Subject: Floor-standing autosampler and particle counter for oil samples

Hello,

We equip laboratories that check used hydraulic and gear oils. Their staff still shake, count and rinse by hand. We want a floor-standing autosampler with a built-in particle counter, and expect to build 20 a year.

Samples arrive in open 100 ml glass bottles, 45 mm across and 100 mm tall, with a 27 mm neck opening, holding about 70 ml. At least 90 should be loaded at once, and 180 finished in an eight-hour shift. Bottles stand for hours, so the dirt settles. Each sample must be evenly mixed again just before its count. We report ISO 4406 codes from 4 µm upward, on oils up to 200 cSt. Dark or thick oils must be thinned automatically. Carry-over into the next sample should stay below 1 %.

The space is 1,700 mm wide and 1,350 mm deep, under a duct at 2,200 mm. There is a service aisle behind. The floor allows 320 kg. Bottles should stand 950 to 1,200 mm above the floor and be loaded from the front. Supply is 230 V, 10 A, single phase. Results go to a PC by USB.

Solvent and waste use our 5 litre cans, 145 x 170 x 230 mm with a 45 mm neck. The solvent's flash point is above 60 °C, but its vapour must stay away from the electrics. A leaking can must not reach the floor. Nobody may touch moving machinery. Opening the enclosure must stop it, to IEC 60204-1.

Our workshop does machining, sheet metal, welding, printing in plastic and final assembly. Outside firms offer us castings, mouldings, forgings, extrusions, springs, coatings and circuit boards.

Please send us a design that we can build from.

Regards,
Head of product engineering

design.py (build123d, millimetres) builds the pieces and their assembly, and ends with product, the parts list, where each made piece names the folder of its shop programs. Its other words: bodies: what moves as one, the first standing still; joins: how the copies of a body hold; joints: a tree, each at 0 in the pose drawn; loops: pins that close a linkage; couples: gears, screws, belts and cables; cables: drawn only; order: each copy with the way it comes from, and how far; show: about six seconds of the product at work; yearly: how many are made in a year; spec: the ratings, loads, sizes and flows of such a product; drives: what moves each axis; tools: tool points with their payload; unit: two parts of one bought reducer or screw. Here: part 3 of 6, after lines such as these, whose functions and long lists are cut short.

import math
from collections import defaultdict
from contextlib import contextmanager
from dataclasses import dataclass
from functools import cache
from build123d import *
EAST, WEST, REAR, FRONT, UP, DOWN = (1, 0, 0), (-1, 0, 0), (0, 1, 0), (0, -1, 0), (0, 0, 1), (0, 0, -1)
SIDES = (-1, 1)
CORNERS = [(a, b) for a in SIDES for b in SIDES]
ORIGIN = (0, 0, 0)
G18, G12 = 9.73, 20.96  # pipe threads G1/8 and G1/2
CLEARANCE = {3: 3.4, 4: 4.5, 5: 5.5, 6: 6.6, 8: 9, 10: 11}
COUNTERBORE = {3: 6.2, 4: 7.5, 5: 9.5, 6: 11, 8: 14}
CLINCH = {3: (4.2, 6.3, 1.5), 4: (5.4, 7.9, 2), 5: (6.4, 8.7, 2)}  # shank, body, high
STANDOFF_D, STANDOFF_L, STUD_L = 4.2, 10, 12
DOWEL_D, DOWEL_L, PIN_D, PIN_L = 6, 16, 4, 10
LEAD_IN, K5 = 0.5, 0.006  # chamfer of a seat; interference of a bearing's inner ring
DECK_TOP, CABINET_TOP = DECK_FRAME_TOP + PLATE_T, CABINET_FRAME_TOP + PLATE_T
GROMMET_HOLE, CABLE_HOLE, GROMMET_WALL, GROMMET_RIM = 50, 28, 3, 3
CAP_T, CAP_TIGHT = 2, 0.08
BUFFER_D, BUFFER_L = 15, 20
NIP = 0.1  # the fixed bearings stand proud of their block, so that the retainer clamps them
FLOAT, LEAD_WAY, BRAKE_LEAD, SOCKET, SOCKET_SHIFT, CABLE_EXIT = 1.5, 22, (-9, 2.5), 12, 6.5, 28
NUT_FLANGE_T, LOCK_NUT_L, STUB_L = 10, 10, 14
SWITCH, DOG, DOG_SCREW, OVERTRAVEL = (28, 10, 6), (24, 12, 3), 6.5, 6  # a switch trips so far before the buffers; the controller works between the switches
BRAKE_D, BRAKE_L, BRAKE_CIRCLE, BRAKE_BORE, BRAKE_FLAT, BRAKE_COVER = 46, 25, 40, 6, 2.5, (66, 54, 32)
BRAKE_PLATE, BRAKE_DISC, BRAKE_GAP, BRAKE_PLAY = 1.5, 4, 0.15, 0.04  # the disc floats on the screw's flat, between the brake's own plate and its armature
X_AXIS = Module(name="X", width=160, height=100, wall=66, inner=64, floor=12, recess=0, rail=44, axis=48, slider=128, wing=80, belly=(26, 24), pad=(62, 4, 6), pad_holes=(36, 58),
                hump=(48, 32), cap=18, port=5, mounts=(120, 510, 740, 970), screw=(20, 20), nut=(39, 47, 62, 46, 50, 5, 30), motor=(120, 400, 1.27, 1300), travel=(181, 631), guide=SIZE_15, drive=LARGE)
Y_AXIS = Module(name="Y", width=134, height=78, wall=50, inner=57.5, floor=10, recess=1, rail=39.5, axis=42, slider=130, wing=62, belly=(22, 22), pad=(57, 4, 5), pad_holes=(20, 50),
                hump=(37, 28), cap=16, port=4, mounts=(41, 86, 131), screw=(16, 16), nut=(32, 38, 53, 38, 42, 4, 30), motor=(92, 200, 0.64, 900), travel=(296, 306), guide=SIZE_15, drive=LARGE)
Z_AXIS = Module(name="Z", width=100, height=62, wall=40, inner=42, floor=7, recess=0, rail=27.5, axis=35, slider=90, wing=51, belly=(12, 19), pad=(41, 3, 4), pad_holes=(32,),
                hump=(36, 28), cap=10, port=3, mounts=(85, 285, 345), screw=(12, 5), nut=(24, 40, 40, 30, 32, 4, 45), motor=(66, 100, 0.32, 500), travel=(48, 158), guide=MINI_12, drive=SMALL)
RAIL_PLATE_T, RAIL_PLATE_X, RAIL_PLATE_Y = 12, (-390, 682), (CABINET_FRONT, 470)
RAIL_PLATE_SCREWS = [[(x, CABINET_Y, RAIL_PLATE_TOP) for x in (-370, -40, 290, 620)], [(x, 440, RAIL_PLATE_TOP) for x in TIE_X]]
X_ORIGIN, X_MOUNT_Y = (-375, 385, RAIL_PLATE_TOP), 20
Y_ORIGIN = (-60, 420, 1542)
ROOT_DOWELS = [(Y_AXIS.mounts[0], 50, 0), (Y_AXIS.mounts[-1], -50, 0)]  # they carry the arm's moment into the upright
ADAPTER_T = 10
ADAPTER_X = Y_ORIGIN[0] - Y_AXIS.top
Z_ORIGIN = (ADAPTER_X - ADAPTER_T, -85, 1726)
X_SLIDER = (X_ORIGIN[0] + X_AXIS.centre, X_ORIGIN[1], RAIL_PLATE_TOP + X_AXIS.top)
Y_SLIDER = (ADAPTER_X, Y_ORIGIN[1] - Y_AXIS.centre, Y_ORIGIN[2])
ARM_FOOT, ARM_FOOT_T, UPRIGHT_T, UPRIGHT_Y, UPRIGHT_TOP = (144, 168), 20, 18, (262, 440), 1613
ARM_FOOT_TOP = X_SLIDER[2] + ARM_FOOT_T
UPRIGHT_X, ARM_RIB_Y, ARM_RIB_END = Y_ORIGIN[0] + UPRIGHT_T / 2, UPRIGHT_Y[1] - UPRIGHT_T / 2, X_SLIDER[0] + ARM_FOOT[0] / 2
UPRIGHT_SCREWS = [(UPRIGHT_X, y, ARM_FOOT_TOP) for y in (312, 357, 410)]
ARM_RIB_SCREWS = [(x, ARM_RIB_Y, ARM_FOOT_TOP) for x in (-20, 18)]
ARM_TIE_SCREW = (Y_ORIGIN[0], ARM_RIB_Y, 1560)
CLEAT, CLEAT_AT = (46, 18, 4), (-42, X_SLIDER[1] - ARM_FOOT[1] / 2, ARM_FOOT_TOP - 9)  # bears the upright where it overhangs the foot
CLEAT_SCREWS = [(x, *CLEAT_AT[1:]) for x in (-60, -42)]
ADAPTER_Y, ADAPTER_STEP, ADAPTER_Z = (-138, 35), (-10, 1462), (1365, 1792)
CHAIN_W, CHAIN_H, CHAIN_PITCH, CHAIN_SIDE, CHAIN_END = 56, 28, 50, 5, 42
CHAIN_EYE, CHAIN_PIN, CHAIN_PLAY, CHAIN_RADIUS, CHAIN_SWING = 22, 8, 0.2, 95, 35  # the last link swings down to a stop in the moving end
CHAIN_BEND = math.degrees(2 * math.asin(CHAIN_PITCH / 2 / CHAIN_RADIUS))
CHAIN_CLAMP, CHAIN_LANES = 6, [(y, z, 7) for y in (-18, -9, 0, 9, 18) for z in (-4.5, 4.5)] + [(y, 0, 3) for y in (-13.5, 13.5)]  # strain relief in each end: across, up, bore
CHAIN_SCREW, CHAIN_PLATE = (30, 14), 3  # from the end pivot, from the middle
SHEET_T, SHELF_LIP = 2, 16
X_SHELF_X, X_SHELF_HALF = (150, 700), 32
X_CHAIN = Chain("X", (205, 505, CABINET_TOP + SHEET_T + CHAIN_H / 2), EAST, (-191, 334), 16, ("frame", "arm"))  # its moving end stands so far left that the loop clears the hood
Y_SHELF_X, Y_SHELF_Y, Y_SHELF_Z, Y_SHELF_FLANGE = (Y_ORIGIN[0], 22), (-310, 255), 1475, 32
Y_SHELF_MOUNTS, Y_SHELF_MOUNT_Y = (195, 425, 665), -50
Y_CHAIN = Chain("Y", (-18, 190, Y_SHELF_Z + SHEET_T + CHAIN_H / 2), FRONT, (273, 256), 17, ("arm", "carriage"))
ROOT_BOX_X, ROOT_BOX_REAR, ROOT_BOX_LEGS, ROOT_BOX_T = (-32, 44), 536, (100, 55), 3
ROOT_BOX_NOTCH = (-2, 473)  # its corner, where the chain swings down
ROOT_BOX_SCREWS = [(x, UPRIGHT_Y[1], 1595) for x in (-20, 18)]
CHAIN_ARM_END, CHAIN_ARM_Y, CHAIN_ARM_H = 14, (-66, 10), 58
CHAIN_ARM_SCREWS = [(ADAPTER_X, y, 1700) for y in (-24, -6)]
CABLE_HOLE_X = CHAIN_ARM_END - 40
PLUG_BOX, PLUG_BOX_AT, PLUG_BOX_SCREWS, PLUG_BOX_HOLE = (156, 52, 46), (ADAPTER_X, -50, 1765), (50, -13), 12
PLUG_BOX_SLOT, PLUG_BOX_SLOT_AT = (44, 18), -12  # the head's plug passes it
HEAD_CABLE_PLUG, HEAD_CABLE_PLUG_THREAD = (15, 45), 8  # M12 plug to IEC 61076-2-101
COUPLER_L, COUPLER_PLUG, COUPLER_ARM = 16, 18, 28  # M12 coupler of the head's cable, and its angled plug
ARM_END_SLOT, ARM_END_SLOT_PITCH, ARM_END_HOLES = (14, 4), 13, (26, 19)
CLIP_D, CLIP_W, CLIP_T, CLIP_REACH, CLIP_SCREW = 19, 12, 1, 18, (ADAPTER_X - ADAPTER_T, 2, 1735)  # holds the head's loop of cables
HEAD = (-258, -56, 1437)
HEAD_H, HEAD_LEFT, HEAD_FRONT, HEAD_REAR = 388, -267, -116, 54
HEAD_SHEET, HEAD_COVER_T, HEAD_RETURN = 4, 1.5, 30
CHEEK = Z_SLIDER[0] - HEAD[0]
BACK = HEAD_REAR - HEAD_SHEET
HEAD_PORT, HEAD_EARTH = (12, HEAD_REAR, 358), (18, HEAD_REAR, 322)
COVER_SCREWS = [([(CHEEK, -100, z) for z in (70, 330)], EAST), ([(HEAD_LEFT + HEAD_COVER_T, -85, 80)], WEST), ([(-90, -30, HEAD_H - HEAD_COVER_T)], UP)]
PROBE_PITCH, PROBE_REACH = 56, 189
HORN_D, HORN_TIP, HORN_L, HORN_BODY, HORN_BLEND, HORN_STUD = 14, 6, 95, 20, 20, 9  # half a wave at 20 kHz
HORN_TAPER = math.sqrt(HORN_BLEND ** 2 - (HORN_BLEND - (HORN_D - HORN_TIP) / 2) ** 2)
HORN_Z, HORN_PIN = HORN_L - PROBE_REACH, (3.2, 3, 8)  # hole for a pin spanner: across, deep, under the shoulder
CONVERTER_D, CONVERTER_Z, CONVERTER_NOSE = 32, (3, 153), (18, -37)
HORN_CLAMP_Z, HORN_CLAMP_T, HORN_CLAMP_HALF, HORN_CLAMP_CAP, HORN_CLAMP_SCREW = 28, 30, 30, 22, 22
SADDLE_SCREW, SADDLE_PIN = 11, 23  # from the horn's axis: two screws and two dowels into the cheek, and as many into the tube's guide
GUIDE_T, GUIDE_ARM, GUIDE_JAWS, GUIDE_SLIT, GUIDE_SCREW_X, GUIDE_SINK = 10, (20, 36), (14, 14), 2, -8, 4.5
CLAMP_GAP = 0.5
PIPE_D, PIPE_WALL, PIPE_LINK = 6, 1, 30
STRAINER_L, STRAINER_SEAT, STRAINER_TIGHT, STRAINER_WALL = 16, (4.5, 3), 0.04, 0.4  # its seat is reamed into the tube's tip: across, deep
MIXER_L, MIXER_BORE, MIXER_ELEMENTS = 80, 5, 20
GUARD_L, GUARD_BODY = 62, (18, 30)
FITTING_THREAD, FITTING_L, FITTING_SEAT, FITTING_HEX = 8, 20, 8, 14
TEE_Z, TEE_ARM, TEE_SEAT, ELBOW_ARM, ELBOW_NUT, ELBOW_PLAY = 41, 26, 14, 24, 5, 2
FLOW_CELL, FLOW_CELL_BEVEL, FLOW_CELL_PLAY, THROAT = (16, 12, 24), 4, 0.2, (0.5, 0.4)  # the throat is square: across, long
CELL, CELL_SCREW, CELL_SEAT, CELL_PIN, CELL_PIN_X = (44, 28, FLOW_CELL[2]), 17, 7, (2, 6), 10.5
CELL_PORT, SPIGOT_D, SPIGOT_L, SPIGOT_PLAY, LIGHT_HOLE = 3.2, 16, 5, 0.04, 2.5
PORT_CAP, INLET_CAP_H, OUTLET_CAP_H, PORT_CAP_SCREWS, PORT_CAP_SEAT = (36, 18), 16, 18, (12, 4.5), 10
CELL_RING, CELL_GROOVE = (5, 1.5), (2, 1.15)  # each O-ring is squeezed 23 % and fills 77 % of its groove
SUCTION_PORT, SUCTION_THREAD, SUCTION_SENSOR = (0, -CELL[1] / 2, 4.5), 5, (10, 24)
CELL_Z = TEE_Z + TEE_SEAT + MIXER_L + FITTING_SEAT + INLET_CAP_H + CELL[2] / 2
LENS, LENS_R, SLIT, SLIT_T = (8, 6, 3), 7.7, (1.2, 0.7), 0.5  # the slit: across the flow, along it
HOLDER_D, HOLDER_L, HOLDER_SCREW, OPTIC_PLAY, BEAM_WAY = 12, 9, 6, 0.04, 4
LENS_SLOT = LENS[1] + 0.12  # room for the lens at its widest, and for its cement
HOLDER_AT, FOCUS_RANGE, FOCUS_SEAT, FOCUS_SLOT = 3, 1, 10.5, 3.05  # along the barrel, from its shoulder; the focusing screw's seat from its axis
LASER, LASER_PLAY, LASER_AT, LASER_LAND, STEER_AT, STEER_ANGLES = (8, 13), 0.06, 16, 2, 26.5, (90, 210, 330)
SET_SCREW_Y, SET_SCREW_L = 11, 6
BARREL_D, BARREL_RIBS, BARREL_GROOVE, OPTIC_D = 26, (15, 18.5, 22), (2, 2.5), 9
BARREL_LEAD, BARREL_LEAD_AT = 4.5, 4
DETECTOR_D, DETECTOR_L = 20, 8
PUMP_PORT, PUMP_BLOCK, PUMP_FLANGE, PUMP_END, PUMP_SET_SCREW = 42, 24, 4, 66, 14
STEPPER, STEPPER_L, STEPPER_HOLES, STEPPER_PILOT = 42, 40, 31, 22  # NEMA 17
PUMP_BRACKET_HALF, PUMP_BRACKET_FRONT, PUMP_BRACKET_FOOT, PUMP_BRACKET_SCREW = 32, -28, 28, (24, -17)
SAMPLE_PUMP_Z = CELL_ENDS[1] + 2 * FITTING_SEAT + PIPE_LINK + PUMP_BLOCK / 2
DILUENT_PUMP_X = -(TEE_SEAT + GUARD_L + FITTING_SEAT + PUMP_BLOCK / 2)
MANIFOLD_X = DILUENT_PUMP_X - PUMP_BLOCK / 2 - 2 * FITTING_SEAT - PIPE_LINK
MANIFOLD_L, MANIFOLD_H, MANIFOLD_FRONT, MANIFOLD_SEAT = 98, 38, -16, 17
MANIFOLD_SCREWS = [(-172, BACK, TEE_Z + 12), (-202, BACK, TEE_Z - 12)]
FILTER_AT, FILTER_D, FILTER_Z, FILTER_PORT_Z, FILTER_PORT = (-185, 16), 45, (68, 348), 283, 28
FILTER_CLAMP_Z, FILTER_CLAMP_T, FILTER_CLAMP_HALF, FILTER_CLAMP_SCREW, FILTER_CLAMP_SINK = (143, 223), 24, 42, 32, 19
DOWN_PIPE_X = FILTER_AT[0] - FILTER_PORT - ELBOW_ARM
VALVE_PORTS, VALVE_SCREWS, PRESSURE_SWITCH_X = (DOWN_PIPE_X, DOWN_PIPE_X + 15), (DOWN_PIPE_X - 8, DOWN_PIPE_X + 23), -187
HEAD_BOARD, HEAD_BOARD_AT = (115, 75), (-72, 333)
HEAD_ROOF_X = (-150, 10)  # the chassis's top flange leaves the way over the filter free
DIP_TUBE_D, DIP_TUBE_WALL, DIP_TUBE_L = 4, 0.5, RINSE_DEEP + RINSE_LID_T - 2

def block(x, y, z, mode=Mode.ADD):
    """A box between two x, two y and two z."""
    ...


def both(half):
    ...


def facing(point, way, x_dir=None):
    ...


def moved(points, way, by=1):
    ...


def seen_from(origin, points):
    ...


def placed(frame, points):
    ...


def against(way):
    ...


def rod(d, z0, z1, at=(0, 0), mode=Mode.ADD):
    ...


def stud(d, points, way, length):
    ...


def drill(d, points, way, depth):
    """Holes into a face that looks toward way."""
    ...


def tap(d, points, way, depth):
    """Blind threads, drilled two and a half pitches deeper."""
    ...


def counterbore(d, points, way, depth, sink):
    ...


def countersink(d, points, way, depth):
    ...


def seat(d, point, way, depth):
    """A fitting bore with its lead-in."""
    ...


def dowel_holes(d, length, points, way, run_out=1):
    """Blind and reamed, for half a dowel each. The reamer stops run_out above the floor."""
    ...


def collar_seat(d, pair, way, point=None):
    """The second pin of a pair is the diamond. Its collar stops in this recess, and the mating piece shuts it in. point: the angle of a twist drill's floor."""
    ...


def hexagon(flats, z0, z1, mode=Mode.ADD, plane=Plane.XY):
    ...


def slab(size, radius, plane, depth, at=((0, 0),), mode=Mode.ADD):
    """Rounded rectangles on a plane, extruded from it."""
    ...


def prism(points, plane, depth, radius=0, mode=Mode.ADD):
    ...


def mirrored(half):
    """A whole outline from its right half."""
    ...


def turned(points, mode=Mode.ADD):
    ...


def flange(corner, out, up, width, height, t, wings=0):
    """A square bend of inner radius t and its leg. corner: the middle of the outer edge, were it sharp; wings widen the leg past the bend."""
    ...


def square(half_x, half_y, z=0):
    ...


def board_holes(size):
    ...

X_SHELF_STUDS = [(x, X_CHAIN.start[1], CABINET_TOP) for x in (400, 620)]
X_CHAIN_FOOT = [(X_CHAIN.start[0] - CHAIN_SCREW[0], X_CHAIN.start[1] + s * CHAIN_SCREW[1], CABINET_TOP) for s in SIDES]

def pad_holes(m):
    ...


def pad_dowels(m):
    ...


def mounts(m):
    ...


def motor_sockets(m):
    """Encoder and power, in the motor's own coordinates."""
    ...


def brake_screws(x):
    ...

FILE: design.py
def coupling_length(drive):
    return drive.gap - LOCK_NUT_L - 6


def coupling_screws(drive):
    return [(drive.coupling / 2 - 5.5, 4, z) for z in (5, coupling_length(drive) - 5)]


def make_coupling(drive):
    """A bellows between two slit hubs."""
    length, d = coupling_length(drive), drive.coupling
    with BuildPart() as coupling:
        rod(d, 0, 10)
        rod(d - 8, 10, length - 10)
        rod(d, length - 10, length)
        for z in range(12, int(length) - 12, 3):
            rod(d - 2, z, z + 1.5)
        drill(drive.shaft[0], [ORIGIN], DOWN, 10)
        rod(d - 11, 10, length - 10, mode=Mode.SUBTRACT)
        drill(drive.stub, [(0, 0, length)], UP, 10)
        for z in (0, length - 10):
            block((0, d), both(0.5), (z, z + 10), Mode.SUBTRACT)
        drill(6, coupling_screws(drive), FRONT, d)
        drill(CLEARANCE[3], coupling_screws(drive), REAR, 4)
        drill(3, coupling_screws(drive), REAR, d)
    return coupling.part


def make_servo_case(m):
    """Flange, stator and encoder cap, with the power and encoder sockets."""
    drive, length = m.drive, m.motor[0]
    side, holes = drive.flange, drive.circle / math.sqrt(8)
    with BuildPart() as case:
        slab((side, side), 3, Plane.XY, 20 - length)
        slab((side - 4, side - 4), 8, Plane.XY.offset(20 - length), -20)
        slab((side / 3.6 + 4, side / 3.6 + 4), 4, Plane.XY.offset(-6), -length, [(a * (side / 2 - 2), b * (side / 2 - 2)) for a, b in CORNERS], Mode.SUBTRACT)
        rod(drive.pilot - 0.02, 0, 2.5)
        drill(CLEARANCE[drive.thread], square(holes, holes), UP, 6)
        for x, y, z in motor_sockets(m):
            block((x - 5, x + 8), (y - SOCKET / 2, y + SOCKET / 2), (z - SOCKET / 2, z + SOCKET / 2))
        rod(drive.shaft[0] + 0.1, 10 - length, 2.5, mode=Mode.SUBTRACT)
        rod(side / 2 + 1, 24 - length, -10, mode=Mode.SUBTRACT)
    return case.part


def make_servo_rotor(m):
    with BuildPart() as rotor:
        rod(m.drive.shaft[0], 10.05 - m.motor[0], m.drive.shaft[1])
        rod(m.drive.flange / 2, 24.05 - m.motor[0], -10.05)
        chamfer(rotor.edges().filter_by(GeomType.CIRCLE).sort_by(Axis.Z)[-1], LEAD_IN)
    return rotor.part


def make_brake():
    with BuildPart() as brake:
        rod(BRAKE_D, 0, BRAKE_L)
        Hole(5.6)
        rod(32, BRAKE_PLATE, BRAKE_PLATE + BRAKE_DISC + 2 * BRAKE_GAP, mode=Mode.SUBTRACT)
        drill(CLEARANCE[3], [(y, z - Z_AXIS.axis, 0) for _, y, z in brake_screws(0)], DOWN, BRAKE_L)
        drill(COUNTERBORE[3] - 0.5, [(y, z - Z_AXIS.axis, BRAKE_L) for _, y, z in brake_screws(0)], UP, 5)
    return brake.part


def make_brake_disc():
    z = BRAKE_PLATE + BRAKE_GAP
    with BuildPart() as disc:
        rod(31, z, z + BRAKE_DISC)
        rod(10.5, z, z + 8)
        Hole(BRAKE_BORE / 2)
        block((BRAKE_FLAT, BRAKE_BORE / 2), both(2), (z, z + 8))
    return disc.part


def make_buffer():
    with BuildPart() as buffer:
        rod(BUFFER_D, 0, BUFFER_L)
        fillet(buffer.edges().group_by(Axis.Z)[-1], 2)
        rod(4, -5, 0)
    return buffer.part


def make_limit_switch():
    with BuildPart() as switch:
        slab(SWITCH[:2], 1, Plane.XY, SWITCH[2])
        counterbore(3, [(0, 0, SWITCH[2])], UP, SWITCH[2], 3)
    return switch.part


# What joins the modules
X_FRAME = Pos(X_ORIGIN)
Y_FRAME = facing(Y_ORIGIN, WEST, FRONT)
Z_FRAME = facing(Z_ORIGIN, WEST, DOWN)


def on_slider(frame, m, points):
    return placed(frame * Pos(m.centre, 0, 0), points)


def chain_pivots(bends):
    """Along, up and heading of each link's rear pivot; last, the chain's end."""
    x, z, heading, pivots = 0, 0, 0, []
    for bend in bends:
        heading += bend
        pivots.append((x, z, heading))
        x, z = x + CHAIN_PITCH * math.cos(heading), z + CHAIN_PITCH * math.sin(heading)
    return [*pivots, (x, z, heading)]


@cache
def chain_bends(c, travel=0):
    """The angle at each pivot when the moving end has gone so far along the chain's way. Under its weight the chain lies, turns at its tightest and runs
    straight; where that run is steeper than the moving end allows, it turns again."""
    def bends(lying, turn):
        last = (c.links - 0.5) * CHAIN_PITCH
        heading = lambda s: max(min(max(s - lying, 0) / CHAIN_RADIUS, turn), math.radians(180 - CHAIN_SWING) - (last - s) / CHAIN_RADIUS)
        headings = [0] + [heading((k + 0.5) * CHAIN_PITCH) for k in range(c.links)]
        return [b - a for a, b in zip(headings, headings[1:])]

    def miss(lying, turn):
        x, z, _ = chain_pivots(bends(lying, turn))[-1]
        return complex(x - c.end[0] - travel, z - c.end[1])

    lying, turn = (c.links * CHAIN_PITCH - c.end[1] * math.pi / 2 + c.end[0] + travel) / 2, 2.3
    while abs(error := miss(lying, turn)) > 1e-6:  # Newton's method
        a, b = (miss(lying + 1e-3, turn) - error) / 1e-3, (miss(lying, turn + 1e-5) - error) / 1e-5
        lying -= (error * b.conjugate()).imag / (a * b.conjugate()).imag / 4
        turn -= (error * a.conjugate()).imag / (b * a.conjugate()).imag / 4
    return bends(lying, turn)


def chain_angles(c, travel=0):
    """At the front pivot of each link; the last link's lies in the moving end."""
    bends = [math.degrees(bend) for bend in chain_bends(c, travel)]
    return [*bends[1:], 180 - sum(bends)]


def chain_places(c):
    """Of the fixed end, the links and the moving end."""
    pivots = [(0, 0, 0), *chain_pivots(chain_bends(c))[:-1], (*c.end, math.pi)]
    return [facing(c.start, UP, c.way) * Pos(x, 0, z) * Rot(0, -math.degrees(heading), 0) for x, z, heading in pivots]


def chain_bodies(c):
    return [c.bodies[0], *[f"{c.name.lower()} link {k + 1}" for k in range(c.links)], c.bodies[1]]


def end_screws(side):
    """Under the screws' heads in the fixed (-1) or the moving (1) end."""
    return [(side * CHAIN_SCREW[0], s * CHAIN_SCREW[1], side * (CHAIN_H / 2 - CHAIN_PLATE)) for s in SIDES]


def chain_cheeks(outline):
    for y in (-CHAIN_W / 2, CHAIN_W / 2 - CHAIN_SIDE):
        prism(outline, Plane.XZ.offset(y), CHAIN_SIDE)


def chain_pivot(x, pin):
    """Half of the cheeks' thickness makes an eye: the inner half with a pin, or the outer half with a hole."""
    leaf, outer, inner = (CHAIN_SIDE - CHAIN_PLAY) / 2, CHAIN_W / 2, CHAIN_W / 2 - CHAIN_SIDE
    for s in SIDES:
        at, way = lambda y: [(x, s * y, 0)], (0, s, 0)
        if pin:
            drill(CHAIN_EYE + 2 * CHAIN_PLAY, at(outer), way, leaf + CHAIN_PLAY)
            stud(CHAIN_EYE, at(inner), way, leaf)
            stud(CHAIN_PIN, at(inner), way, CHAIN_SIDE)
        else:
            drill(CHAIN_EYE + 2 * CHAIN_PLAY, at(inner), against(way), leaf + CHAIN_PLAY)
            stud(CHAIN_EYE, at(outer - leaf), way, leaf)
            drill(CHAIN_PIN + CHAIN_PLAY, at(outer), way, leaf)


def make_chain_link():
    """Its shoulders meet the next link's when the chain is straight, and at its tightest bend."""
    half, gap = CHAIN_H / 2, CHAIN_PLAY / 2
    slant = gap + half * math.tan(math.radians(CHAIN_BEND / 2))
    with BuildPart() as link:
        chain_cheeks([(gap, -half), (CHAIN_PITCH - gap, -half), (CHAIN_PITCH - gap, 0), (CHAIN_PITCH - slant, half), (slant, half), (gap, 0)])
        chain_pivot(0, True)
        chain_pivot(CHAIN_PITCH, False)
        for s, wide in zip(SIDES, (16, 10)):
            block((CHAIN_PITCH / 2 - wide / 2, CHAIN_PITCH / 2 + wide / 2), both(CHAIN_W / 2 - CHAIN_SIDE), (s * half, s * (half - CHAIN_PLATE)))
    return link.part


def make_chain_end(side):
    """The fixed end (-1), in which the link pivots freely, or the moving end (1), whose shoulders stop it. The rubber insert at the tail grips each cable and hose."""
    half, neck, gap, foot, inside = CHAIN_H / 2, CHAIN_H / 4, CHAIN_PLAY / 2, CHAIN_EYE - 4, both(CHAIN_W / 2 - CHAIN_SIDE)
    slant = gap + half * math.tan(math.radians(CHAIN_SWING - CHAIN_BEND / 2))
    nose = [(slant, half), (gap, 0), (gap, -half)] if side > 0 else [(foot, half), (half, neck), (0, neck), (0, -neck), (half, -neck), (foot, -half)]
    with BuildPart() as end:
        chain_cheeks([(side * x, z) for x, z in ((CHAIN_END, -half), (CHAIN_END, half), *nose)])
        chain_pivot(0, side > 0)
        block((side * foot, side * CHAIN_END), inside, (side * half, side * (half - CHAIN_PLATE)))
        block((side * (CHAIN_END - CHAIN_CLAMP), side * CHAIN_END), inside, both(half))
        for y, z, d in CHAIN_LANES:
            drill(d, [(side * CHAIN_END, y, z)], (side, 0, 0), CHAIN_CLAMP)
        drill(CLEARANCE[4], end_screws(side), (0, 0, -side), CHAIN_PLATE)
    return end.part


X_CHAIN_SCREWS, Y_CHAIN_SCREWS = ([placed(chain_places(c)[k], end_screws(side)) for k, side in ((0, -1), (-1, 1))] for c in (X_CHAIN, Y_CHAIN))
RAIL_PLATE_ORIGIN = (0, RAIL_PLATE_Y[0], CABINET_TOP)
UPRIGHT_ORIGIN, ARM_RIB_ORIGIN = (Y_ORIGIN[0], UPRIGHT_Y[1], ARM_FOOT_TOP), (Y_ORIGIN[0] + UPRIGHT_T, UPRIGHT_Y[1], ARM_FOOT_TOP)
X_SHELF_ORIGIN, Y_SHELF_ORIGIN = (X_SHELF_X[0], X_CHAIN.start[1], CABINET_TOP), (Y_SHELF_X[0], 0, Y_SHELF_Z)
ROOT_BOX_ORIGIN = (0, UPRIGHT_Y[1], X_CHAIN_SCREWS[1][0][2] - CHAIN_PLATE)
CHAIN_ARM_ORIGIN = (ADAPTER_X, 0, Y_CHAIN_SCREWS[1][0][2] - CHAIN_PLATE)
Y_SHELF_SCREWS = placed(Y_FRAME, [(x, Y_SHELF_MOUNT_Y, -SHEET_T) for x in Y_SHELF_MOUNTS])
PLUG_BOX_POINTS = [moved([PLUG_BOX_AT], (0, y, PLUG_BOX_SCREWS[1]))[0] for y in both(PLUG_BOX_SCREWS[0])]


def make_rail_plate():
    t = RAIL_PLATE_T
    with BuildPart() as plate:
        slab((RAIL_PLATE_X[1] - RAIL_PLATE_X[0], RAIL_PLATE_Y[1] - RAIL_PLATE_Y[0]), 4, Plane.XY, t, [(sum(RAIL_PLATE_X) / 2, (RAIL_PLATE_Y[1] - RAIL_PLATE_Y[0]) / 2)])
        counterbore(6, seen_from(RAIL_PLATE_ORIGIN, sum(RAIL_PLATE_SCREWS, [])), UP, t, 7)
        drill(6, seen_from(RAIL_PLATE_ORIGIN, moved(placed(X_FRAME, mounts(X_AXIS)), DOWN, X_AXIS.rib)), UP, t)
    return plate.part

def make_arm_foot():
    m, t = X_AXIS, ARM_FOOT_T
    with BuildPart() as foot:
        slab(ARM_FOOT, 4, Plane.XY, t)
        counterbore(6, [(x, y, t) for x, y, _ in pad_holes(m)], UP, t, 7)
        drill(DOWEL_D, [(x, y, t) for x, y, _ in pad_dowels(m)], UP, t)
        counterbore(6, moved(seen_from(X_SLIDER, UPRIGHT_SCREWS + ARM_RIB_SCREWS), DOWN, t), DOWN, t, 7)
        tap(4, seen_from(X_SLIDER, CLEAT_SCREWS), FRONT, 8)
    return foot.part


def make_arm_cleat():
    with BuildPart() as cleat:
        slab(CLEAT[:2], 2, Plane.XY, CLEAT[2])
        drill(CLEARANCE[4], [(x - CLEAT_AT[0], 0, 0) for x, _, _ in CLEAT_SCREWS], DOWN, CLEAT[2])
    return cleat.part


def make_arm_upright():
    t = UPRIGHT_T
    with BuildPart() as upright:
        block((0, t), (UPRIGHT_Y[0] - UPRIGHT_Y[1], 0), (0, UPRIGHT_TOP - ARM_FOOT_TOP))
        counterbore(5, moved(seen_from(UPRIGHT_ORIGIN, placed(Y_FRAME, mounts(Y_AXIS))), EAST, t), EAST, t, 6)
        counterbore(6, seen_from(UPRIGHT_ORIGIN, [ARM_TIE_SCREW]), WEST, t, 7)
        dowels = seen_from(UPRIGHT_ORIGIN, placed(Y_FRAME, ROOT_DOWELS))
        drill(DOWEL_D, dowels, WEST, t)
        collar_seat(DOWEL_D, dowels, WEST)
        tap(6, seen_from(UPRIGHT_ORIGIN, UPRIGHT_SCREWS), DOWN, 15)
    return upright.part


def make_arm_rib():
    with BuildPart() as rib:
        block((0, ARM_RIB_END - ARM_RIB_ORIGIN[0]), (-UPRIGHT_T, 0), (0, UPRIGHT_TOP - ARM_FOOT_TOP))
        tap(6, seen_from(ARM_RIB_ORIGIN, ARM_RIB_SCREWS), DOWN, 15)
        tap(6, seen_from(ARM_RIB_ORIGIN, moved([ARM_TIE_SCREW], EAST, UPRIGHT_T)), WEST, 16)
        tap(4, seen_from(ARM_RIB_ORIGIN, ROOT_BOX_SCREWS), REAR, 10)
    return rib.part


def make_z_adapter():
    (front, rear), (low, high), t = ADAPTER_Y, ADAPTER_Z, ADAPTER_T
    outline = [(front, low), (ADAPTER_STEP[0], low), ADAPTER_STEP, (rear, ADAPTER_STEP[1]), (rear, high), (front, high)]
    far_side = lambda points: moved(seen_from(Y_SLIDER, points), WEST, t)
    with BuildPart() as adapter:
        prism([(y - Y_SLIDER[1], z - Y_SLIDER[2]) for y, z in outline], Plane.YZ, -t, 5)
        counterbore(5, far_side(on_slider(Y_FRAME, Y_AXIS, pad_holes(Y_AXIS))), WEST, t, 5.5)
        drill(DOWEL_D, far_side(on_slider(Y_FRAME, Y_AXIS, pad_dowels(Y_AXIS))), WEST, t)
        drill(CLEARANCE[4], seen_from(Y_SLIDER, placed(Z_FRAME, mounts(Z_AXIS))), WEST, t)
        countersink(4, far_side(CHAIN_ARM_SCREWS), WEST, t)
        drill(4, far_side(PLUG_BOX_POINTS) + seen_from(Y_SLIDER, [CLIP_SCREW]), WEST, t)
    return adapter.part


def make_x_shelf():
    t, length = SHEET_T, X_SHELF_X[1] - X_SHELF_X[0]
    with BuildPart() as shelf:
        block((0, length), both(X_SHELF_HALF - 2 * t), (0, t))
        for s in SIDES:
            flange((length / 2, s * X_SHELF_HALF, 0), (0, s, 0), UP, length, SHELF_LIP, t)
        drill(CLEARANCE[4], seen_from(X_SHELF_ORIGIN, X_CHAIN_FOOT), DOWN, t)
        drill(4, seen_from(X_SHELF_ORIGIN, X_SHELF_STUDS), DOWN, t)
    return shelf.part


def make_y_shelf():
    t, wide, length = SHEET_T, Y_SHELF_X[1] - Y_SHELF_X[0], Y_SHELF_Y[1] - Y_SHELF_Y[0]
    with BuildPart() as shelf:
        block((2 * t, wide - 2 * t), Y_SHELF_Y, (0, t))
        flange((0, sum(Y_SHELF_Y) / 2, 0), WEST, UP, length, Y_SHELF_FLANGE, t)
        flange((wide, sum(Y_SHELF_Y) / 2, 0), EAST, UP, length, SHELF_LIP, t)
        drill(CLEARANCE[4], seen_from(Y_SHELF_ORIGIN, Y_SHELF_SCREWS), EAST, t)
        drill(CLINCH[4][0], moved(seen_from(Y_SHELF_ORIGIN, Y_CHAIN_SCREWS[0]), DOWN, CHAIN_PLATE), UP, t)
    return shelf.part


def make_root_box():
    t, deep, (left, right), (x, y) = ROOT_BOX_T, ROOT_BOX_REAR - UPRIGHT_Y[1], ROOT_BOX_X, ROOT_BOX_NOTCH
    with BuildPart() as box:
        block(ROOT_BOX_X, (2 * t, deep - 2 * t), (-t, 0))
        block((x, right), (y - UPRIGHT_Y[1], deep), (-t, 0), Mode.SUBTRACT)
        flange(((left + right) / 2, 0, 0), FRONT, DOWN, right - left, ROOT_BOX_LEGS[0], t)
        flange(((left + x) / 2, deep, 0), REAR, DOWN, x - left, ROOT_BOX_LEGS[1], t)
        drill(CLEARANCE[4], seen_from(ROOT_BOX_ORIGIN, ROOT_BOX_SCREWS), FRONT, t)
        drill(CLINCH[4][0], moved(seen_from(ROOT_BOX_ORIGIN, X_CHAIN_SCREWS[1]), DOWN, CHAIN_PLATE), UP, t)
    return box.part


def make_chain_arm():
    t, length, deep = SHEET_T, CHAIN_ARM_END - ADAPTER_X, CHAIN_ARM_Y[1] - CHAIN_ARM_Y[0]
    with BuildPart() as arm:
        block((2 * t, length - 2 * t), (CHAIN_ARM_Y[0] + 2 * t, CHAIN_ARM_Y[1] - 2 * t), (-t, 0))
        for s, x, y in zip(SIDES, (0, length), CHAIN_ARM_Y):
            flange((x, sum(CHAIN_ARM_Y) / 2, 0), (s, 0, 0), DOWN, deep - 4 * t, CHAIN_ARM_H, t)
            flange((length / 2, y, 0), (0, s, 0), DOWN, length - 4 * t, CHAIN_ARM_H, t, t - 0.4)
            drill(CABLE_HOLE, [(CABLE_HOLE_X - ADAPTER_X, y, -CHAIN_ARM_H / 2)], (0, s, 0), t)
        middle = (sum(CHAIN_ARM_Y) / 2, -CHAIN_ARM_H / 2 - t)  # its end has slots and holes for cable ties
        slab(ARM_END_SLOT, 1, Plane.YZ.offset(length - t), t, [(middle[0], middle[1] + k * ARM_END_SLOT_PITCH) for k in (-1, 0, 1)], Mode.SUBTRACT)
        drill(3.2, [(length, middle[0] + a, middle[1] + b) for a, b, _ in square(*ARM_END_HOLES)], EAST, t)
        drill(CLINCH[4][0], seen_from(CHAIN_ARM_ORIGIN, CHAIN_ARM_SCREWS), WEST, t)
        drill(CLINCH[4][0], moved(seen_from(CHAIN_ARM_ORIGIN, Y_CHAIN_SCREWS[1]), DOWN, CHAIN_PLATE), UP, t)
    return arm.part


def make_plug_box():
    """Covers the plug of the head's cable."""
    length, high, deep = PLUG_BOX
    posts = [(x, PLUG_BOX_SCREWS[1], 0) for x in both(PLUG_BOX_SCREWS[0])]
    with BuildPart() as box:
        slab((length, high), 3, Plane.XY, deep)
        slab((length - 5, high - 5), 2, Plane.XY, deep - 2.5, mode=Mode.SUBTRACT)
        stud(13, posts, UP, deep)
        counterbore(4, moved(posts, UP, deep), UP, deep, deep - 8)
        slab(PLUG_BOX_SLOT, 6, Plane.XZ.offset(-high / 2), 2.5, [(PLUG_BOX_SLOT_AT, deep / 2)], Mode.SUBTRACT)
        drill(12, [(length / 2, PLUG_BOX_HOLE, deep / 2)], EAST, 2.5)
    return box.part


def make_coupler():
    with BuildPart() as coupler:
        rod(12, -COUPLER_L, 0)
        hexagon(17, 0, 4)
        rod(14.5, 4, COUPLER_PLUG + 7)
        stud(12, [(0, 0, COUPLER_PLUG)], EAST, COUPLER_ARM)
    return coupler.part


def make_coupler_nut():
    with BuildPart() as nut:
        hexagon(17, 0, 4)
        Hole(6)
    return nut.part


def make_head_plug():
    d, length = HEAD_CABLE_PLUG
    with BuildPart() as plug:
        turned([(0, 0), (d / 2, 0), (d / 2, 0.7 * length), (d / 3, length), (0, length)])
        drill(12, [ORIGIN], DOWN, HEAD_CABLE_PLUG_THREAD)
    return plug.part


def make_cable_clip():
    with BuildPart() as clip:
        block((-CLIP_W / 2, CLIP_REACH), both(CLIP_W / 2), (0, 2 * CLIP_T))
        stud(CLIP_D + 2 * CLIP_T, [(CLIP_REACH, -CLIP_W / 2, CLIP_D / 2 + 1.5 * CLIP_T)], REAR, CLIP_W)
        drill(CLIP_D, [(CLIP_REACH, -CLIP_W / 2, CLIP_D / 2 + 1.5 * CLIP_T)], FRONT, CLIP_W)
        drill(CLEARANCE[4], [ORIGIN], DOWN, 2 * CLIP_T)
    return clip.part


# The head
SAMPLE_PUMP_FRAME = facing((-PUMP_PORT, 0, SAMPLE_PUMP_Z), WEST, UP)
DILUENT_PUMP_FRAME = Pos(DILUENT_PUMP_X, 0, TEE_Z + PUMP_PORT)
PUMP_FOOT = [(s * PUMP_BRACKET_SCREW[0], BACK, PUMP_BRACKET_SCREW[1]) for s in SIDES]
PUMP_SCREWS = placed(SAMPLE_PUMP_FRAME, PUMP_FOOT) + placed(DILUENT_PUMP_FRAME, PUMP_FOOT)
CELL_SCREWS = [(s * CELL_SCREW, BACK, CELL_Z) for s in SIDES]
FILTER_SCREWS = [(FILTER_AT[0] + s * FILTER_CLAMP_SCREW, BACK, z) for z in FILTER_CLAMP_Z for s in SIDES]
HEAD_BOARD_POSTS = [(HEAD_BOARD_AT[0] + a, HEAD_REAR, HEAD_BOARD_AT[1] + b) for a, b, _ in board_holes(HEAD_BOARD)]
HORN_AXIS = (0, -PROBE_PITCH, HORN_CLAMP_Z)
HORN_CLAMP_FIXING, HORN_CLAMP_PINS = ([(CHEEK, y, 0) for y in both(half)] for half in (SADDLE_SCREW, SADDLE_PIN))
SADDLE_PINS = moved(HORN_CLAMP_PINS, WEST, HEAD_SHEET)
GUIDE_TOP = HORN_CLAMP_Z - HORN_CLAMP_T / 2
GUIDE_SCREWS, GUIDE_PINS = ([(sum(GUIDE_ARM) / 2, y - PROBE_PITCH, GUIDE_TOP) for y in both(half)] for half in (SADDLE_SCREW, SADDLE_PIN))
GUIDE_CLAMP_SCREW = (GUIDE_SCREW_X, -GUIDE_JAWS[1] / 2, GUIDE_TOP - GUIDE_T / 2)
CHEEK_SCREWS = seen_from(HEAD, on_slider(Z_FRAME, Z_AXIS, pad_holes(Z_AXIS)))


def make_head_chassis():
    t, left, top = HEAD_SHEET, HEAD_LEFT + HEAD_COVER_T, HEAD_H - HEAD_COVER_T
    reach = HEAD_REAR - HEAD_FRONT - 4
    with BuildPart() as chassis:
        block((left + 2 * t, CHEEK - 2 * t), (BACK, HEAD_REAR), (t, top - 2 * t))
        flange((CHEEK, HEAD_REAR, (top - t) / 2), EAST, FRONT, top - 3 * t, reach, t)
        flange((left, HEAD_REAR, 50 + t), WEST, FRONT, 100, reach, t)
        flange((sum(HEAD_ROOF_X) / 2, HEAD_REAR, top), UP, FRONT, HEAD_ROOF_X[1] - HEAD_ROOF_X[0], 104, t)
        drill(CLEARANCE[4], CHEEK_SCREWS, EAST, t)
        countersink(4, moved(HORN_CLAMP_FIXING, HORN_AXIS), EAST, t)
        drill(PIN_D, moved(HORN_CLAMP_PINS, HORN_AXIS), EAST, t)
        drill(CABLE_HOLE, [HEAD_PORT], REAR, t)
        drill(4, [HEAD_EARTH], REAR, t)
        for points, way in COVER_SCREWS:
            drill(CLINCH[3][0], points, way, t)
        drill(CLINCH[4][0], PUMP_SCREWS + CELL_SCREWS + MANIFOLD_SCREWS, FRONT, t)
        drill(CLINCH[5][0], FILTER_SCREWS, FRONT, t)
        drill(STANDOFF_D, HEAD_BOARD_POSTS, REAR, t)
    return chassis.part


def make_head_cover():
    t, right, deep = HEAD_COVER_T, CHEEK + HEAD_COVER_T, HEAD_REAR - HEAD_FRONT
    wide, middle = right - HEAD_LEFT, (right + HEAD_LEFT) / 2
    with BuildPart() as cover:
        block((HEAD_LEFT + 2 * t, right - 2 * t), (HEAD_FRONT, HEAD_FRONT + t), (2 * t, HEAD_H - 2 * t))
        flange((HEAD_LEFT, HEAD_FRONT, HEAD_H / 2), WEST, REAR, HEAD_H - 4 * t, deep, t)
        flange((right, HEAD_FRONT, HEAD_H / 2), EAST, REAR, HEAD_H - 4 * t, HEAD_RETURN, t)
        flange((middle, HEAD_FRONT, 0), DOWN, REAR, wide - 4 * t, deep, t)
        flange((middle, HEAD_FRONT, HEAD_H), UP, REAR, wide - 4 * t, deep, t)
        slab((22, 2 * (HEAD_REAR + PROBE_PITCH + 11)), 11, Plane.XY, t, [(0, HEAD_REAR)], Mode.SUBTRACT)  # way for the probes
        for points, way in COVER_SCREWS:
            drill(CLEARANCE[3], points, against(way), t)
    return cover.part


def make_horn_saddle():
    """It carries both probes, so that their pitch rests on machined holes alone."""
    end = CHEEK - HEAD_SHEET
    with BuildPart() as saddle:
        block((CLAMP_GAP, end), both(HORN_CLAMP_HALF), both(HORN_CLAMP_T / 2))
        Hole(CONVERTER_D / 2)
        tap(5, [(CLAMP_GAP, s * HORN_CLAMP_SCREW, 0) for s in SIDES], WEST, 14)
        tap(4, moved(HORN_CLAMP_FIXING, WEST, HEAD_SHEET), EAST, 11)
        tap(4, seen_from(HORN_AXIS, GUIDE_SCREWS), DOWN, 8.5)
        for pair, way in ((SADDLE_PINS, EAST), (seen_from(HORN_AXIS, GUIDE_PINS), DOWN)):
            dowel_holes(PIN_D, PIN_L, pair, way)
            collar_seat(PIN_D, pair, way)
    return saddle.part


def tube_guide_blank():
    (inner, outer), (reach, wide), front = GUIDE_ARM, GUIDE_JAWS, -PROBE_PITCH - HORN_CLAMP_HALF
    low = GUIDE_TOP - GUIDE_T
    with BuildPart() as guide:
        prism([(-reach, wide / 2), (-reach, -wide / 2), (inner, -wide / 2), (inner, front), (outer, front), (outer, wide / 2)], Plane.XY.offset(low), GUIDE_T)
        fillet([edge for edge in guide.edges().filter_by(Axis.Z) if edge.center().X == inner and edge.center().Y > front], 10)
        Hole(PIPE_D / 2)
        dowel_holes(PIN_D, PIN_L, GUIDE_PINS, UP)
        counterbore(4, moved(GUIDE_SCREWS, DOWN, GUIDE_T), DOWN, GUIDE_T, GUIDE_SINK)
        drill(CLEARANCE[4], [GUIDE_CLAMP_SCREW], FRONT, wide / 2)
        drill(4, [GUIDE_CLAMP_SCREW], FRONT, wide)
    return guide.part


def make_tube_guide():
    """Its slit jaws grip the sampling tube under the tee, and lead a knock into the saddle. The Z drive's thrust is held to 100 N on the way down; the tube bears 650 N."""
    with BuildPart() as guide:
        add(tube_guide_blank())
        block((-GUIDE_JAWS[0], 0), both(GUIDE_SLIT / 2), (GUIDE_TOP - GUIDE_T, GUIDE_TOP), Mode.SUBTRACT)
    return guide.part


def make_horn_clamp():
    with BuildPart() as clamp:
        block((-HORN_CLAMP_CAP, -CLAMP_GAP), both(HORN_CLAMP_HALF), both(HORN_CLAMP_T / 2))
        fillet(clamp.edges().filter_by(Axis.Z).group_by(Axis.X)[0], 3)
        Hole(CONVERTER_D / 2)
        counterbore(5, [(-HORN_CLAMP_CAP, s * HORN_CLAMP_SCREW, 0) for s in SIDES], WEST, HORN_CLAMP_CAP, 8)
    return clamp.part


def make_filter_clamp():
    deep = BACK - FILTER_AT[1]
    with BuildPart() as clamp:
        block(both(FILTER_CLAMP_HALF), (CLAMP_GAP, deep), both(FILTER_CLAMP_T / 2))
        fillet(clamp.edges().filter_by(Axis.Z).group_by(Axis.Y)[-1], 4)
        Hole(FILTER_D / 2)
        counterbore(5, [(s * FILTER_CLAMP_SCREW, deep, 0) for s in SIDES], REAR, deep, FILTER_CLAMP_SINK)
    return clamp.part


def make_converter():
    with BuildPart() as converter:
        rod(CONVERTER_D, *CONVERTER_Z)
        rod(CONVERTER_NOSE[0], CONVERTER_NOSE[1], CONVERTER_Z[0])
        rod(HORN_D, HORN_Z, CONVERTER_NOSE[1])
        rod(10, CONVERTER_Z[1], CONVERTER_Z[1] + 14)
        drill(6, [(0, 0, HORN_Z)], DOWN, HORN_STUD + 2)
    return converter.part


def make_horn():
    """Sold tuned and polished with its converter. At 120 um from peak to peak its blend bears 175 MPa, where Ti-6Al-4V endures 450."""
    body = [(0, HORN_STUD), (3, HORN_STUD), (3, 0), (HORN_D / 2, 0), (HORN_D / 2, -HORN_BODY)]
    root = (HORN_TIP / 2, -HORN_BODY - HORN_TAPER)
    with BuildPart() as horn:
        with BuildSketch(Plane.XZ):
            with BuildLine():
                Polyline(root, (HORN_TIP / 2, -HORN_L), (0, -HORN_L), *body)
                TangentArc(root, body[-1], tangent=(0, 1))
            make_face()
        revolve(axis=Axis.Z)
        drill(HORN_PIN[0], [(HORN_D / 2, 0, -HORN_PIN[2])], EAST, HORN_PIN[1])
    return horn.part


def pipe(length):
    with BuildPart() as tube:
        rod(PIPE_D, 0, length)
        Hole(PIPE_D / 2 - PIPE_WALL)
    return tube.part


def make_sampling_tube():
    d, deep = STRAINER_SEAT
    with BuildPart() as tube:
        add(pipe(PROBE_REACH + TEE_Z - TEE_SEAT))
        drill(d, [ORIGIN], DOWN, deep)
        drill(d - 0.2, [ORIGIN], DOWN, deep + 1)
    return tube.part


def make_link_pipe():
    return pipe(PIPE_LINK)


def make_down_pipe():
    return pipe(FILTER_PORT_Z - TEE_SEAT - TEE_Z - MANIFOLD_H / 2 - FITTING_SEAT)


def make_strainer():
    """It keeps fibres and swarf from the throat and the gears, and the diluent pump flushes it backward at each rinse."""
    (d, deep), t = STRAINER_SEAT, STRAINER_WALL
    ring, root = (d + STRAINER_TIGHT) / 2, PIPE_D / 2 - PIPE_WALL - 0.1
    with BuildPart() as strainer:
        turned([(root - t, 0), (ring, 0), (ring, deep), (root, deep), (root / 2, STRAINER_L), (0, STRAINER_L), (0, STRAINER_L - t), (root / 2 - t, STRAINER_L - t), (root - t, deep)])
        block(both(root), both(root / 2), (deep + 1, 0.7 * STRAINER_L), Mode.SUBTRACT)
    return strainer.part


def make_static_mixer():
    """Each element halves the layers, so that they leave far thinner than a particle."""
    pitch = MIXER_L / MIXER_ELEMENTS
    with BuildPart() as mixer:
        rod(PIPE_D, 0, MIXER_L)
        Hole(MIXER_BORE / 2)
        with Locations(*[Location((0, 0, pitch * (k + 0.5)), (0, 0, 90 * k)) for k in range(MIXER_ELEMENTS)]):
            Box((PIPE_D + MIXER_BORE) / 2, 0.4, pitch - 0.4)
    return mixer.part


def make_guard_filter():
    """The last thing before the tee: it catches what the valve and the pump's gears shed."""
    d, length = GUARD_BODY
    with BuildPart() as guard:
        rod(d, (GUARD_L - length) / 2, (GUARD_L + length) / 2)
        chamfer(guard.edges().filter_by(GeomType.CIRCLE), 2)
        rod(PIPE_D, 0, GUARD_L)
        Hole(PIPE_D / 2 - PIPE_WALL)
    return guard.part


def pipe_arm(way, start, seat_at, end):
    """One arm of a compression fitting: neck, nut, and the socket of a 6 mm pipe."""
    stud(10, moved([ORIGIN], way, start), way, end - start)
    hexagon(FITTING_HEX, seat_at + 1, end - 1, plane=Plane(ORIGIN, z_dir=way))
    drill(PIPE_D, moved([ORIGIN], way, end), way, end - seat_at)


def make_fitting():
    with BuildPart() as fitting:
        rod(G18, -FITTING_THREAD, 0)
        hexagon(FITTING_HEX, 0, 5)
        pipe_arm(UP, 5, FITTING_SEAT, FITTING_L)
        Hole(2)
    return fitting.part


def make_tee():
    with BuildPart() as tee:
        Box(12, 12, 12)
        for way in (UP, DOWN, WEST):
            pipe_arm(way, 6, TEE_SEAT, TEE_ARM)
        for way in (UP, DOWN, WEST):
            drill(4, [ORIGIN], against(way), TEE_ARM)
    return tee.part


def make_elbow():
    """Its thread points down, its socket to +x. It is turned into line, and its nut then locks it and seals the port."""
    shoulder = ELBOW_NUT + ELBOW_PLAY - ELBOW_ARM
    with BuildPart() as elbow:
        rod(G18, -ELBOW_ARM - FITTING_THREAD, shoulder)
        block(both(6), both(6), (shoulder, 6))
        pipe_arm(EAST, 6, TEE_SEAT, TEE_ARM)
        drill(DIP_TUBE_D + 0.1, [(0, 0, 2)], UP, 2 * ELBOW_ARM)
        drill(4, [ORIGIN], WEST, TEE_ARM)
    return elbow.part


def make_elbow_nut():
    with BuildPart() as nut:
        rod(FITTING_HEX + 1, -ELBOW_ARM, 1.5 - ELBOW_ARM)
        hexagon(FITTING_HEX, 1.5 - ELBOW_ARM, ELBOW_NUT - ELBOW_ARM)
        drill(G18, [(0, 0, -ELBOW_ARM)], DOWN, ELBOW_NUT)
    return nut.part


def make_sensor_cell():
    """Its pocket squares the flow cell to the light, which crosses from the laser's barrel to the detector's cap. The quartz stands proud of its top, so that the caps clamp it."""
    wide, deep, high = CELL
    with BuildPart() as cell:
        block(both(wide / 2), both(deep / 2), (-high / 2, high / 2 - NIP))
        slab([size + FLOW_CELL_PLAY for size in FLOW_CELL[:2]], FLOW_CELL_BEVEL, Plane.XY.offset(-high / 2), high, mode=Mode.SUBTRACT)
        for s, z in zip(SIDES, (-high / 2, high / 2 - NIP)):
            tap(3, square(*PORT_CAP_SCREWS, z), (0, 0, s), 7)
            seat(SPIGOT_D, (0, s * deep / 2, 0), (0, s, 0), SPIGOT_L + 0.5)
            drill(3, [(0, s * SET_SCREW_Y, -high / 2)], DOWN, high / 2)
        drill(LIGHT_HOLE, [(0, -deep / 2, 0)], FRONT, deep)
        dowel_holes(*CELL_PIN, [(CELL_PIN_X, deep / 2, 0)], REAR)
        counterbore(4, [(s * CELL_SCREW, -deep / 2, 0) for s in SIDES], FRONT, deep, deep / 2 + CELL_SEAT)
    return cell.part


def port_cap(high, front):
    """It lies with its underside on the flow cell, and takes a fitting in its top."""
    wide, deep = PORT_CAP
    with BuildPart() as cap:
        block(both(wide / 2), (front, deep / 2), (0, high))
        tap(G18, [(0, 0, high)], UP, FITTING_THREAD + 1.5)
        Hole(CELL_PORT / 2)
        counterbore(3, square(*PORT_CAP_SCREWS, high), UP, high, high - PORT_CAP_SEAT)
    return cap.part


def inlet_cap_blank():
    return port_cap(INLET_CAP_H, -PORT_CAP[1] / 2)


def outlet_cap_blank():
    """Its side port reads the suction behind the throat. Too deep means a choked strainer or throat, or oil too thick; none means a stalled pump or a shut waste line. Either voids the count."""
    with BuildPart() as cap:
        add(port_cap(OUTLET_CAP_H, SUCTION_PORT[1]))
        tap(SUCTION_THREAD, [SUCTION_PORT], FRONT, 6)
        drill(2, [SUCTION_PORT], FRONT, -SUCTION_PORT[1])
    return cap.part


def grooved(blank):
    inner, (wide, deep) = CELL_RING[0] / 2, CELL_GROOVE
    with BuildPart() as cap:
        add(blank)
        turned([(inner, 0), (inner + wide, 0), (inner + wide, deep), (inner, deep)], Mode.SUBTRACT)
    return cap.part


def make_inlet_cap():
    return grooved(inlet_cap_blank())


def make_outlet_cap():
    return grooved(outlet_cap_blank())


def make_suction_sensor():
    d, length = SUCTION_SENSOR
    with BuildPart() as sensor:
        rod(SUCTION_THREAD, -4.5, 0)
        hexagon(d, 0, 5)
        rod(d, 5, length)
    return sensor.part


BARREL_L, FOCUS_AT, HOLDER_BORE_END = BACK - CELL[1] / 2, HOLDER_AT + HOLDER_SCREW, HOLDER_AT + HOLDER_L + FOCUS_RANGE
BARREL_PIN = (-CELL_PIN_X, 0, 0)
BARREL_PIN_HOLE = (CELL_PIN[0] + 0.2, CELL_PIN[1] / 2 + 1)  # across, deep: the spigot centres the barrel, so the dowel has room and only clocks it
STEER_WAYS = [(math.cos(math.radians(angle)), math.sin(math.radians(angle)), 0) for angle in STEER_ANGLES]


def holder_outline(d, length):
    """Radius and height, from the spigot's end to the far rim."""
    spigot = (SPIGOT_D - SPIGOT_PLAY) / 2
    return [(spigot - LEAD_IN, -SPIGOT_L), (spigot, LEAD_IN - SPIGOT_L), (spigot, 0), (d / 2 - LEAD_IN, 0), (d / 2, LEAD_IN), (d / 2, length)]


def make_sensor_barrel():
    """A dowel clocks it to the cell. The lens holder slides in its front bore, clocked and locked by a screw in a slot.
    The laser stands on a shoulder in a short land, and three set screws steer the sheet of light 0.45 each way at the throat."""
    with BuildPart() as barrel:
        turned([(0, -SPIGOT_L), *holder_outline(BARREL_D, BARREL_L), (0, BARREL_L)])
        for z in BARREL_RIBS:
            turned([(BARREL_D / 2 - BARREL_GROOVE[1], z), (BARREL_D, z), (BARREL_D, z + BARREL_GROOVE[0]), (BARREL_D / 2 - BARREL_GROOVE[1], z + BARREL_GROOVE[0])], Mode.SUBTRACT)
        Hole(BEAM_WAY / 2)
        rod(HOLDER_D, -SPIGOT_L, HOLDER_BORE_END, mode=Mode.SUBTRACT)
        rod(HOLDER_D - 0.2, -SPIGOT_L, HOLDER_BORE_END + 1, mode=Mode.SUBTRACT)
        rod(LASER[0], LASER_AT, BARREL_L, mode=Mode.SUBTRACT)
        rod(OPTIC_D, LASER_AT + LASER_LAND, BARREL_L, mode=Mode.SUBTRACT)
        drill(BARREL_PIN_HOLE[0], [BARREL_PIN], DOWN, BARREL_PIN_HOLE[1])
        for wide, floor in ((COUNTERBORE[3], FOCUS_SEAT), (FOCUS_SLOT, 0)):
            with BuildSketch(Plane.XZ.offset(-BARREL_D / 2)) as slot:
                with Locations((0, FOCUS_AT)):
                    SlotCenterToCenter(2 * FOCUS_RANGE, wide, rotation=90)
            extrude(slot.sketch, BARREL_D / 2 - floor, mode=Mode.SUBTRACT)
        for way in STEER_WAYS:
            drill(3, moved([(0, 0, STEER_AT)], way, BARREL_D / 2), way, BARREL_D / 2)
        drill(BARREL_LEAD, [(0, BARREL_D / 2, BARREL_L - BARREL_LEAD_AT)], REAR, BARREL_D / 2)
    return barrel.part


def make_lens_holder():
    """Its cross slot squares the lens and the slit to each other and to its screw."""
    with BuildPart() as holder:
        rod(HOLDER_D - OPTIC_PLAY, 0, HOLDER_L)
        Hole(BEAM_WAY / 2)
        block(both(HOLDER_D), both(LENS_SLOT / 2), (0, LENS[2] + SLIT_T), Mode.SUBTRACT)
        drill(3, [(0, HOLDER_D / 2, HOLDER_SCREW)], REAR, HOLDER_D / 2)
    return holder.part


def make_lead_bush():
    with BuildPart() as bush:
        rod(BARREL_LEAD + CAP_TIGHT, (OPTIC_D - BARREL_D) / 2 - 0.5, 0)
        rod(7, 0, 2)
        Hole(1.5)
    return bush.part


def make_detector_cap():
    with BuildPart() as cap:
        turned([(0, -SPIGOT_L), *holder_outline(DETECTOR_D, DETECTOR_L), (0, DETECTOR_L)])
        Hole(OPTIC_D / 2)
    return cap.part


def optic(d, length):
    with BuildPart() as part:
        rod(d, 0, length)
    return part.part


def make_flow_cell():
    """Flat windows and black side walls round a short square throat. Oil of 200 cSt passes probe, mixer and throat at a steady 25 ml/min with about 0.5 bar of suction."""
    (wide, deep, high), (throat, short), bevel = FLOW_CELL, THROAT, FLOW_CELL_BEVEL
    mouth = 0.75 * throat
    with BuildPart() as cell:
        prism(mirrored([(wide / 2 - bevel, -deep / 2), (wide / 2, bevel - deep / 2), (wide / 2, deep / 2 - bevel), (wide / 2 - bevel, deep / 2)]), Plane.XY.offset(-high / 2), high)
        Box(throat, throat, high, mode=Mode.SUBTRACT)
        for s in SIDES:
            turned([(r, s * z) for r, z in ((0, short / 2), (mouth, short / 2), (CELL_PORT / 2, (short + CELL_PORT) / 2 - mouth), (CELL_PORT / 2, high / 2), (0, high / 2))], Mode.SUBTRACT)
    return cell.part


def make_cell_ring():
    with BuildPart() as ring:
        Torus(sum(CELL_RING) / 2, CELL_RING[1] / 2)
    return ring.part


def make_aperture():
    """With the cylinder lens it makes a sheet of light 1.2 x 0.015, even within 5 % over the throat, whose black walls mask the rest. A particle of 4 um shades 0.17 % of it: 4 mV of 2.5 V."""
    with BuildPart() as aperture:
        block(both(LENS[0] / 2), both(LENS[1] / 2), (0, SLIT_T))
        block(both(SLIT[0] / 2), both(SLIT[1] / 2), (0, SLIT_T), Mode.SUBTRACT)
    return aperture.part


def make_lens():
    with BuildPart() as lens:
        block(both(LENS[0] / 2), both(LENS[1] / 2), (0, LENS[2]))
        with Locations(facing((0, 0, LENS_R), EAST, REAR)):
            Cylinder(LENS_R, LENS[0], mode=Mode.INTERSECT)
    return lens.part


def make_laser():
    return optic(LASER[0] - LASER_PLAY, LASER[1])


def make_photodiode():
    return optic(OPTIC_D - 0.06, 8)


def make_pump_bracket():
    t, half = SHEET_T, PUMP_BRACKET_HALF
    with BuildPart() as bracket:
        block(both(half), (PUMP_BRACKET_FRONT, BACK - 2 * t), (0, t))
        fillet(bracket.edges().filter_by(Axis.Z).group_by(Axis.Y)[0], 4)
        flange((0, BACK, t), REAR, DOWN, 2 * half, PUMP_BRACKET_FOOT + t, t)
        drill(STEPPER_PILOT + 0.3, [ORIGIN], DOWN, t)
        drill(CLEARANCE[3], square(STEPPER_HOLES / 2, STEPPER_HOLES / 2), DOWN, t)
        drill(CLEARANCE[4], PUMP_FOOT, REAR, t)
    return bracket.part

def make_stepper():
    half = STEPPER / 2
    with BuildPart() as motor:
        prism(mirrored([(half - 4, -half), (half, 4 - half), (half, half - 4), (half - 4, half)]), Plane.XY.offset(SHEET_T), STEPPER_L)
        rod(STEPPER_PILOT, 0, SHEET_T)
        block(both(8), (-half - 6, -half), (STEPPER_L - 8, STEPPER_L))
        drill(5.1, [ORIGIN], DOWN, STEPPER_L - 4)
        drill(3, square(STEPPER_HOLES / 2, STEPPER_HOLES / 2, SHEET_T), DOWN, 4.5)
    return motor.part


def make_stepper_shaft():
    with BuildPart() as shaft:
        rod(5, -22, STEPPER_L - 4.05)
        block((2, 3), both(3), (-22, -7), Mode.SUBTRACT)
    return shaft.part


def make_pump_body():
    half = PUMP_BLOCK / 2
    with BuildPart() as pump:
        slab((STEPPER, STEPPER), 4, Plane.XY, -PUMP_FLANGE)
        turned([(0, -PUMP_FLANGE), (15, -PUMP_FLANGE), (15, -18), (12, -20), (12, half - PUMP_PORT), (0, half - PUMP_PORT)])
        block(both(half), both(half), (-PUMP_PORT - half, half - PUMP_PORT))
        rod(18, -PUMP_END, -PUMP_PORT - half)
        stud(12, [(0, -half, -PUMP_PORT)], FRONT, 6)  # relief valve, from the outlet back to the inlet
        drill(17, [ORIGIN], UP, 26.1)
        drill(4, [(15, 0, -PUMP_SET_SCREW)], EAST, 8)
        drill(6.1, [ORIGIN], UP, PUMP_PORT + 12)
        for s in SIDES:
            drill(G18, [(s * half, 0, -PUMP_PORT)], (s, 0, 0), FITTING_THREAD + 0.5)
        drill(3, [(half, 0, -PUMP_PORT)], EAST, PUMP_BLOCK)
        drill(CLEARANCE[3], square(STEPPER_HOLES / 2, STEPPER_HOLES / 2), UP, PUMP_FLANGE)
    return pump.part


def make_pump_rotor():
    """The hub slides onto the motor's D shaft, and a set screw bears on the flat."""
    with BuildPart() as rotor:
        rod(16, -26, -8)
        rod(5.03, -22.5, -8, mode=Mode.SUBTRACT)
        block((2.03, 3), both(2), (-22.5, -8))
        drill(3, [(8, 0, -PUMP_SET_SCREW)], EAST, 6)
        rod(6, -PUMP_PORT - 6, -26)
    return rotor.part


MANIFOLD_ORIGIN = (MANIFOLD_X, 0, TEE_Z)


def make_manifold():
    """The filtered diluent comes in at the top, passes the valve on the front, and leaves at the right end."""
    front = lambda xs: [(x - MANIFOLD_X, MANIFOLD_FRONT, 0) for x in xs]
    inlet = (DOWN_PIPE_X - MANIFOLD_X, FILTER_AT[1], MANIFOLD_H / 2)
    with BuildPart() as manifold:
        block((-MANIFOLD_L, 0), (MANIFOLD_FRONT, BACK), both(MANIFOLD_H / 2))
        for point, way in ((inlet, UP), (ORIGIN, EAST), (front([PRESSURE_SWITCH_X])[0], FRONT)):
            tap(G18, [point], way, FITTING_THREAD + 2)
        drill(4.5, [inlet], UP, MANIFOLD_H / 2 + 3)
        drill(3.5, front(VALVE_PORTS[:1]), FRONT, FILTER_AT[1] - MANIFOLD_FRONT)
        drill(3.5, front([VALVE_PORTS[1], PRESSURE_SWITCH_X]), FRONT, -MANIFOLD_FRONT)
        drill(6.5, [ORIGIN], EAST, MANIFOLD_X - VALVE_PORTS[1] + 3)
        tap(3, front(VALVE_SCREWS), FRONT, 8)
        counterbore(4, [(x, MANIFOLD_FRONT, z) for x, _, z in seen_from(MANIFOLD_ORIGIN, MANIFOLD_SCREWS)], FRONT, BACK - MANIFOLD_FRONT, MANIFOLD_SEAT - MANIFOLD_FRONT)
    return manifold.part


def make_valve():
    across = lambda xs: [(x - sum(VALVE_PORTS) / 2, 0, 0) for x in xs]
    with BuildPart() as valve:
        slab((40, 22), 2, Plane.XY, 14)
        rod(20, 14, 42)
        block(both(6), (8, 18), (28, 40))
        drill(CLEARANCE[3], across(VALVE_SCREWS), DOWN, 14)
        drill(3.5, across(VALVE_PORTS), DOWN, 8)
        block(both(9), both(1.5), (5, 8), Mode.SUBTRACT)
    return valve.part


def make_pressure_switch():
    with BuildPart() as switch:
        rod(G18, -FITTING_THREAD, 0)
        hexagon(17, 0, 7)
        rod(19, 7, 26)
        rod(10, 26, 32)
    return switch.part
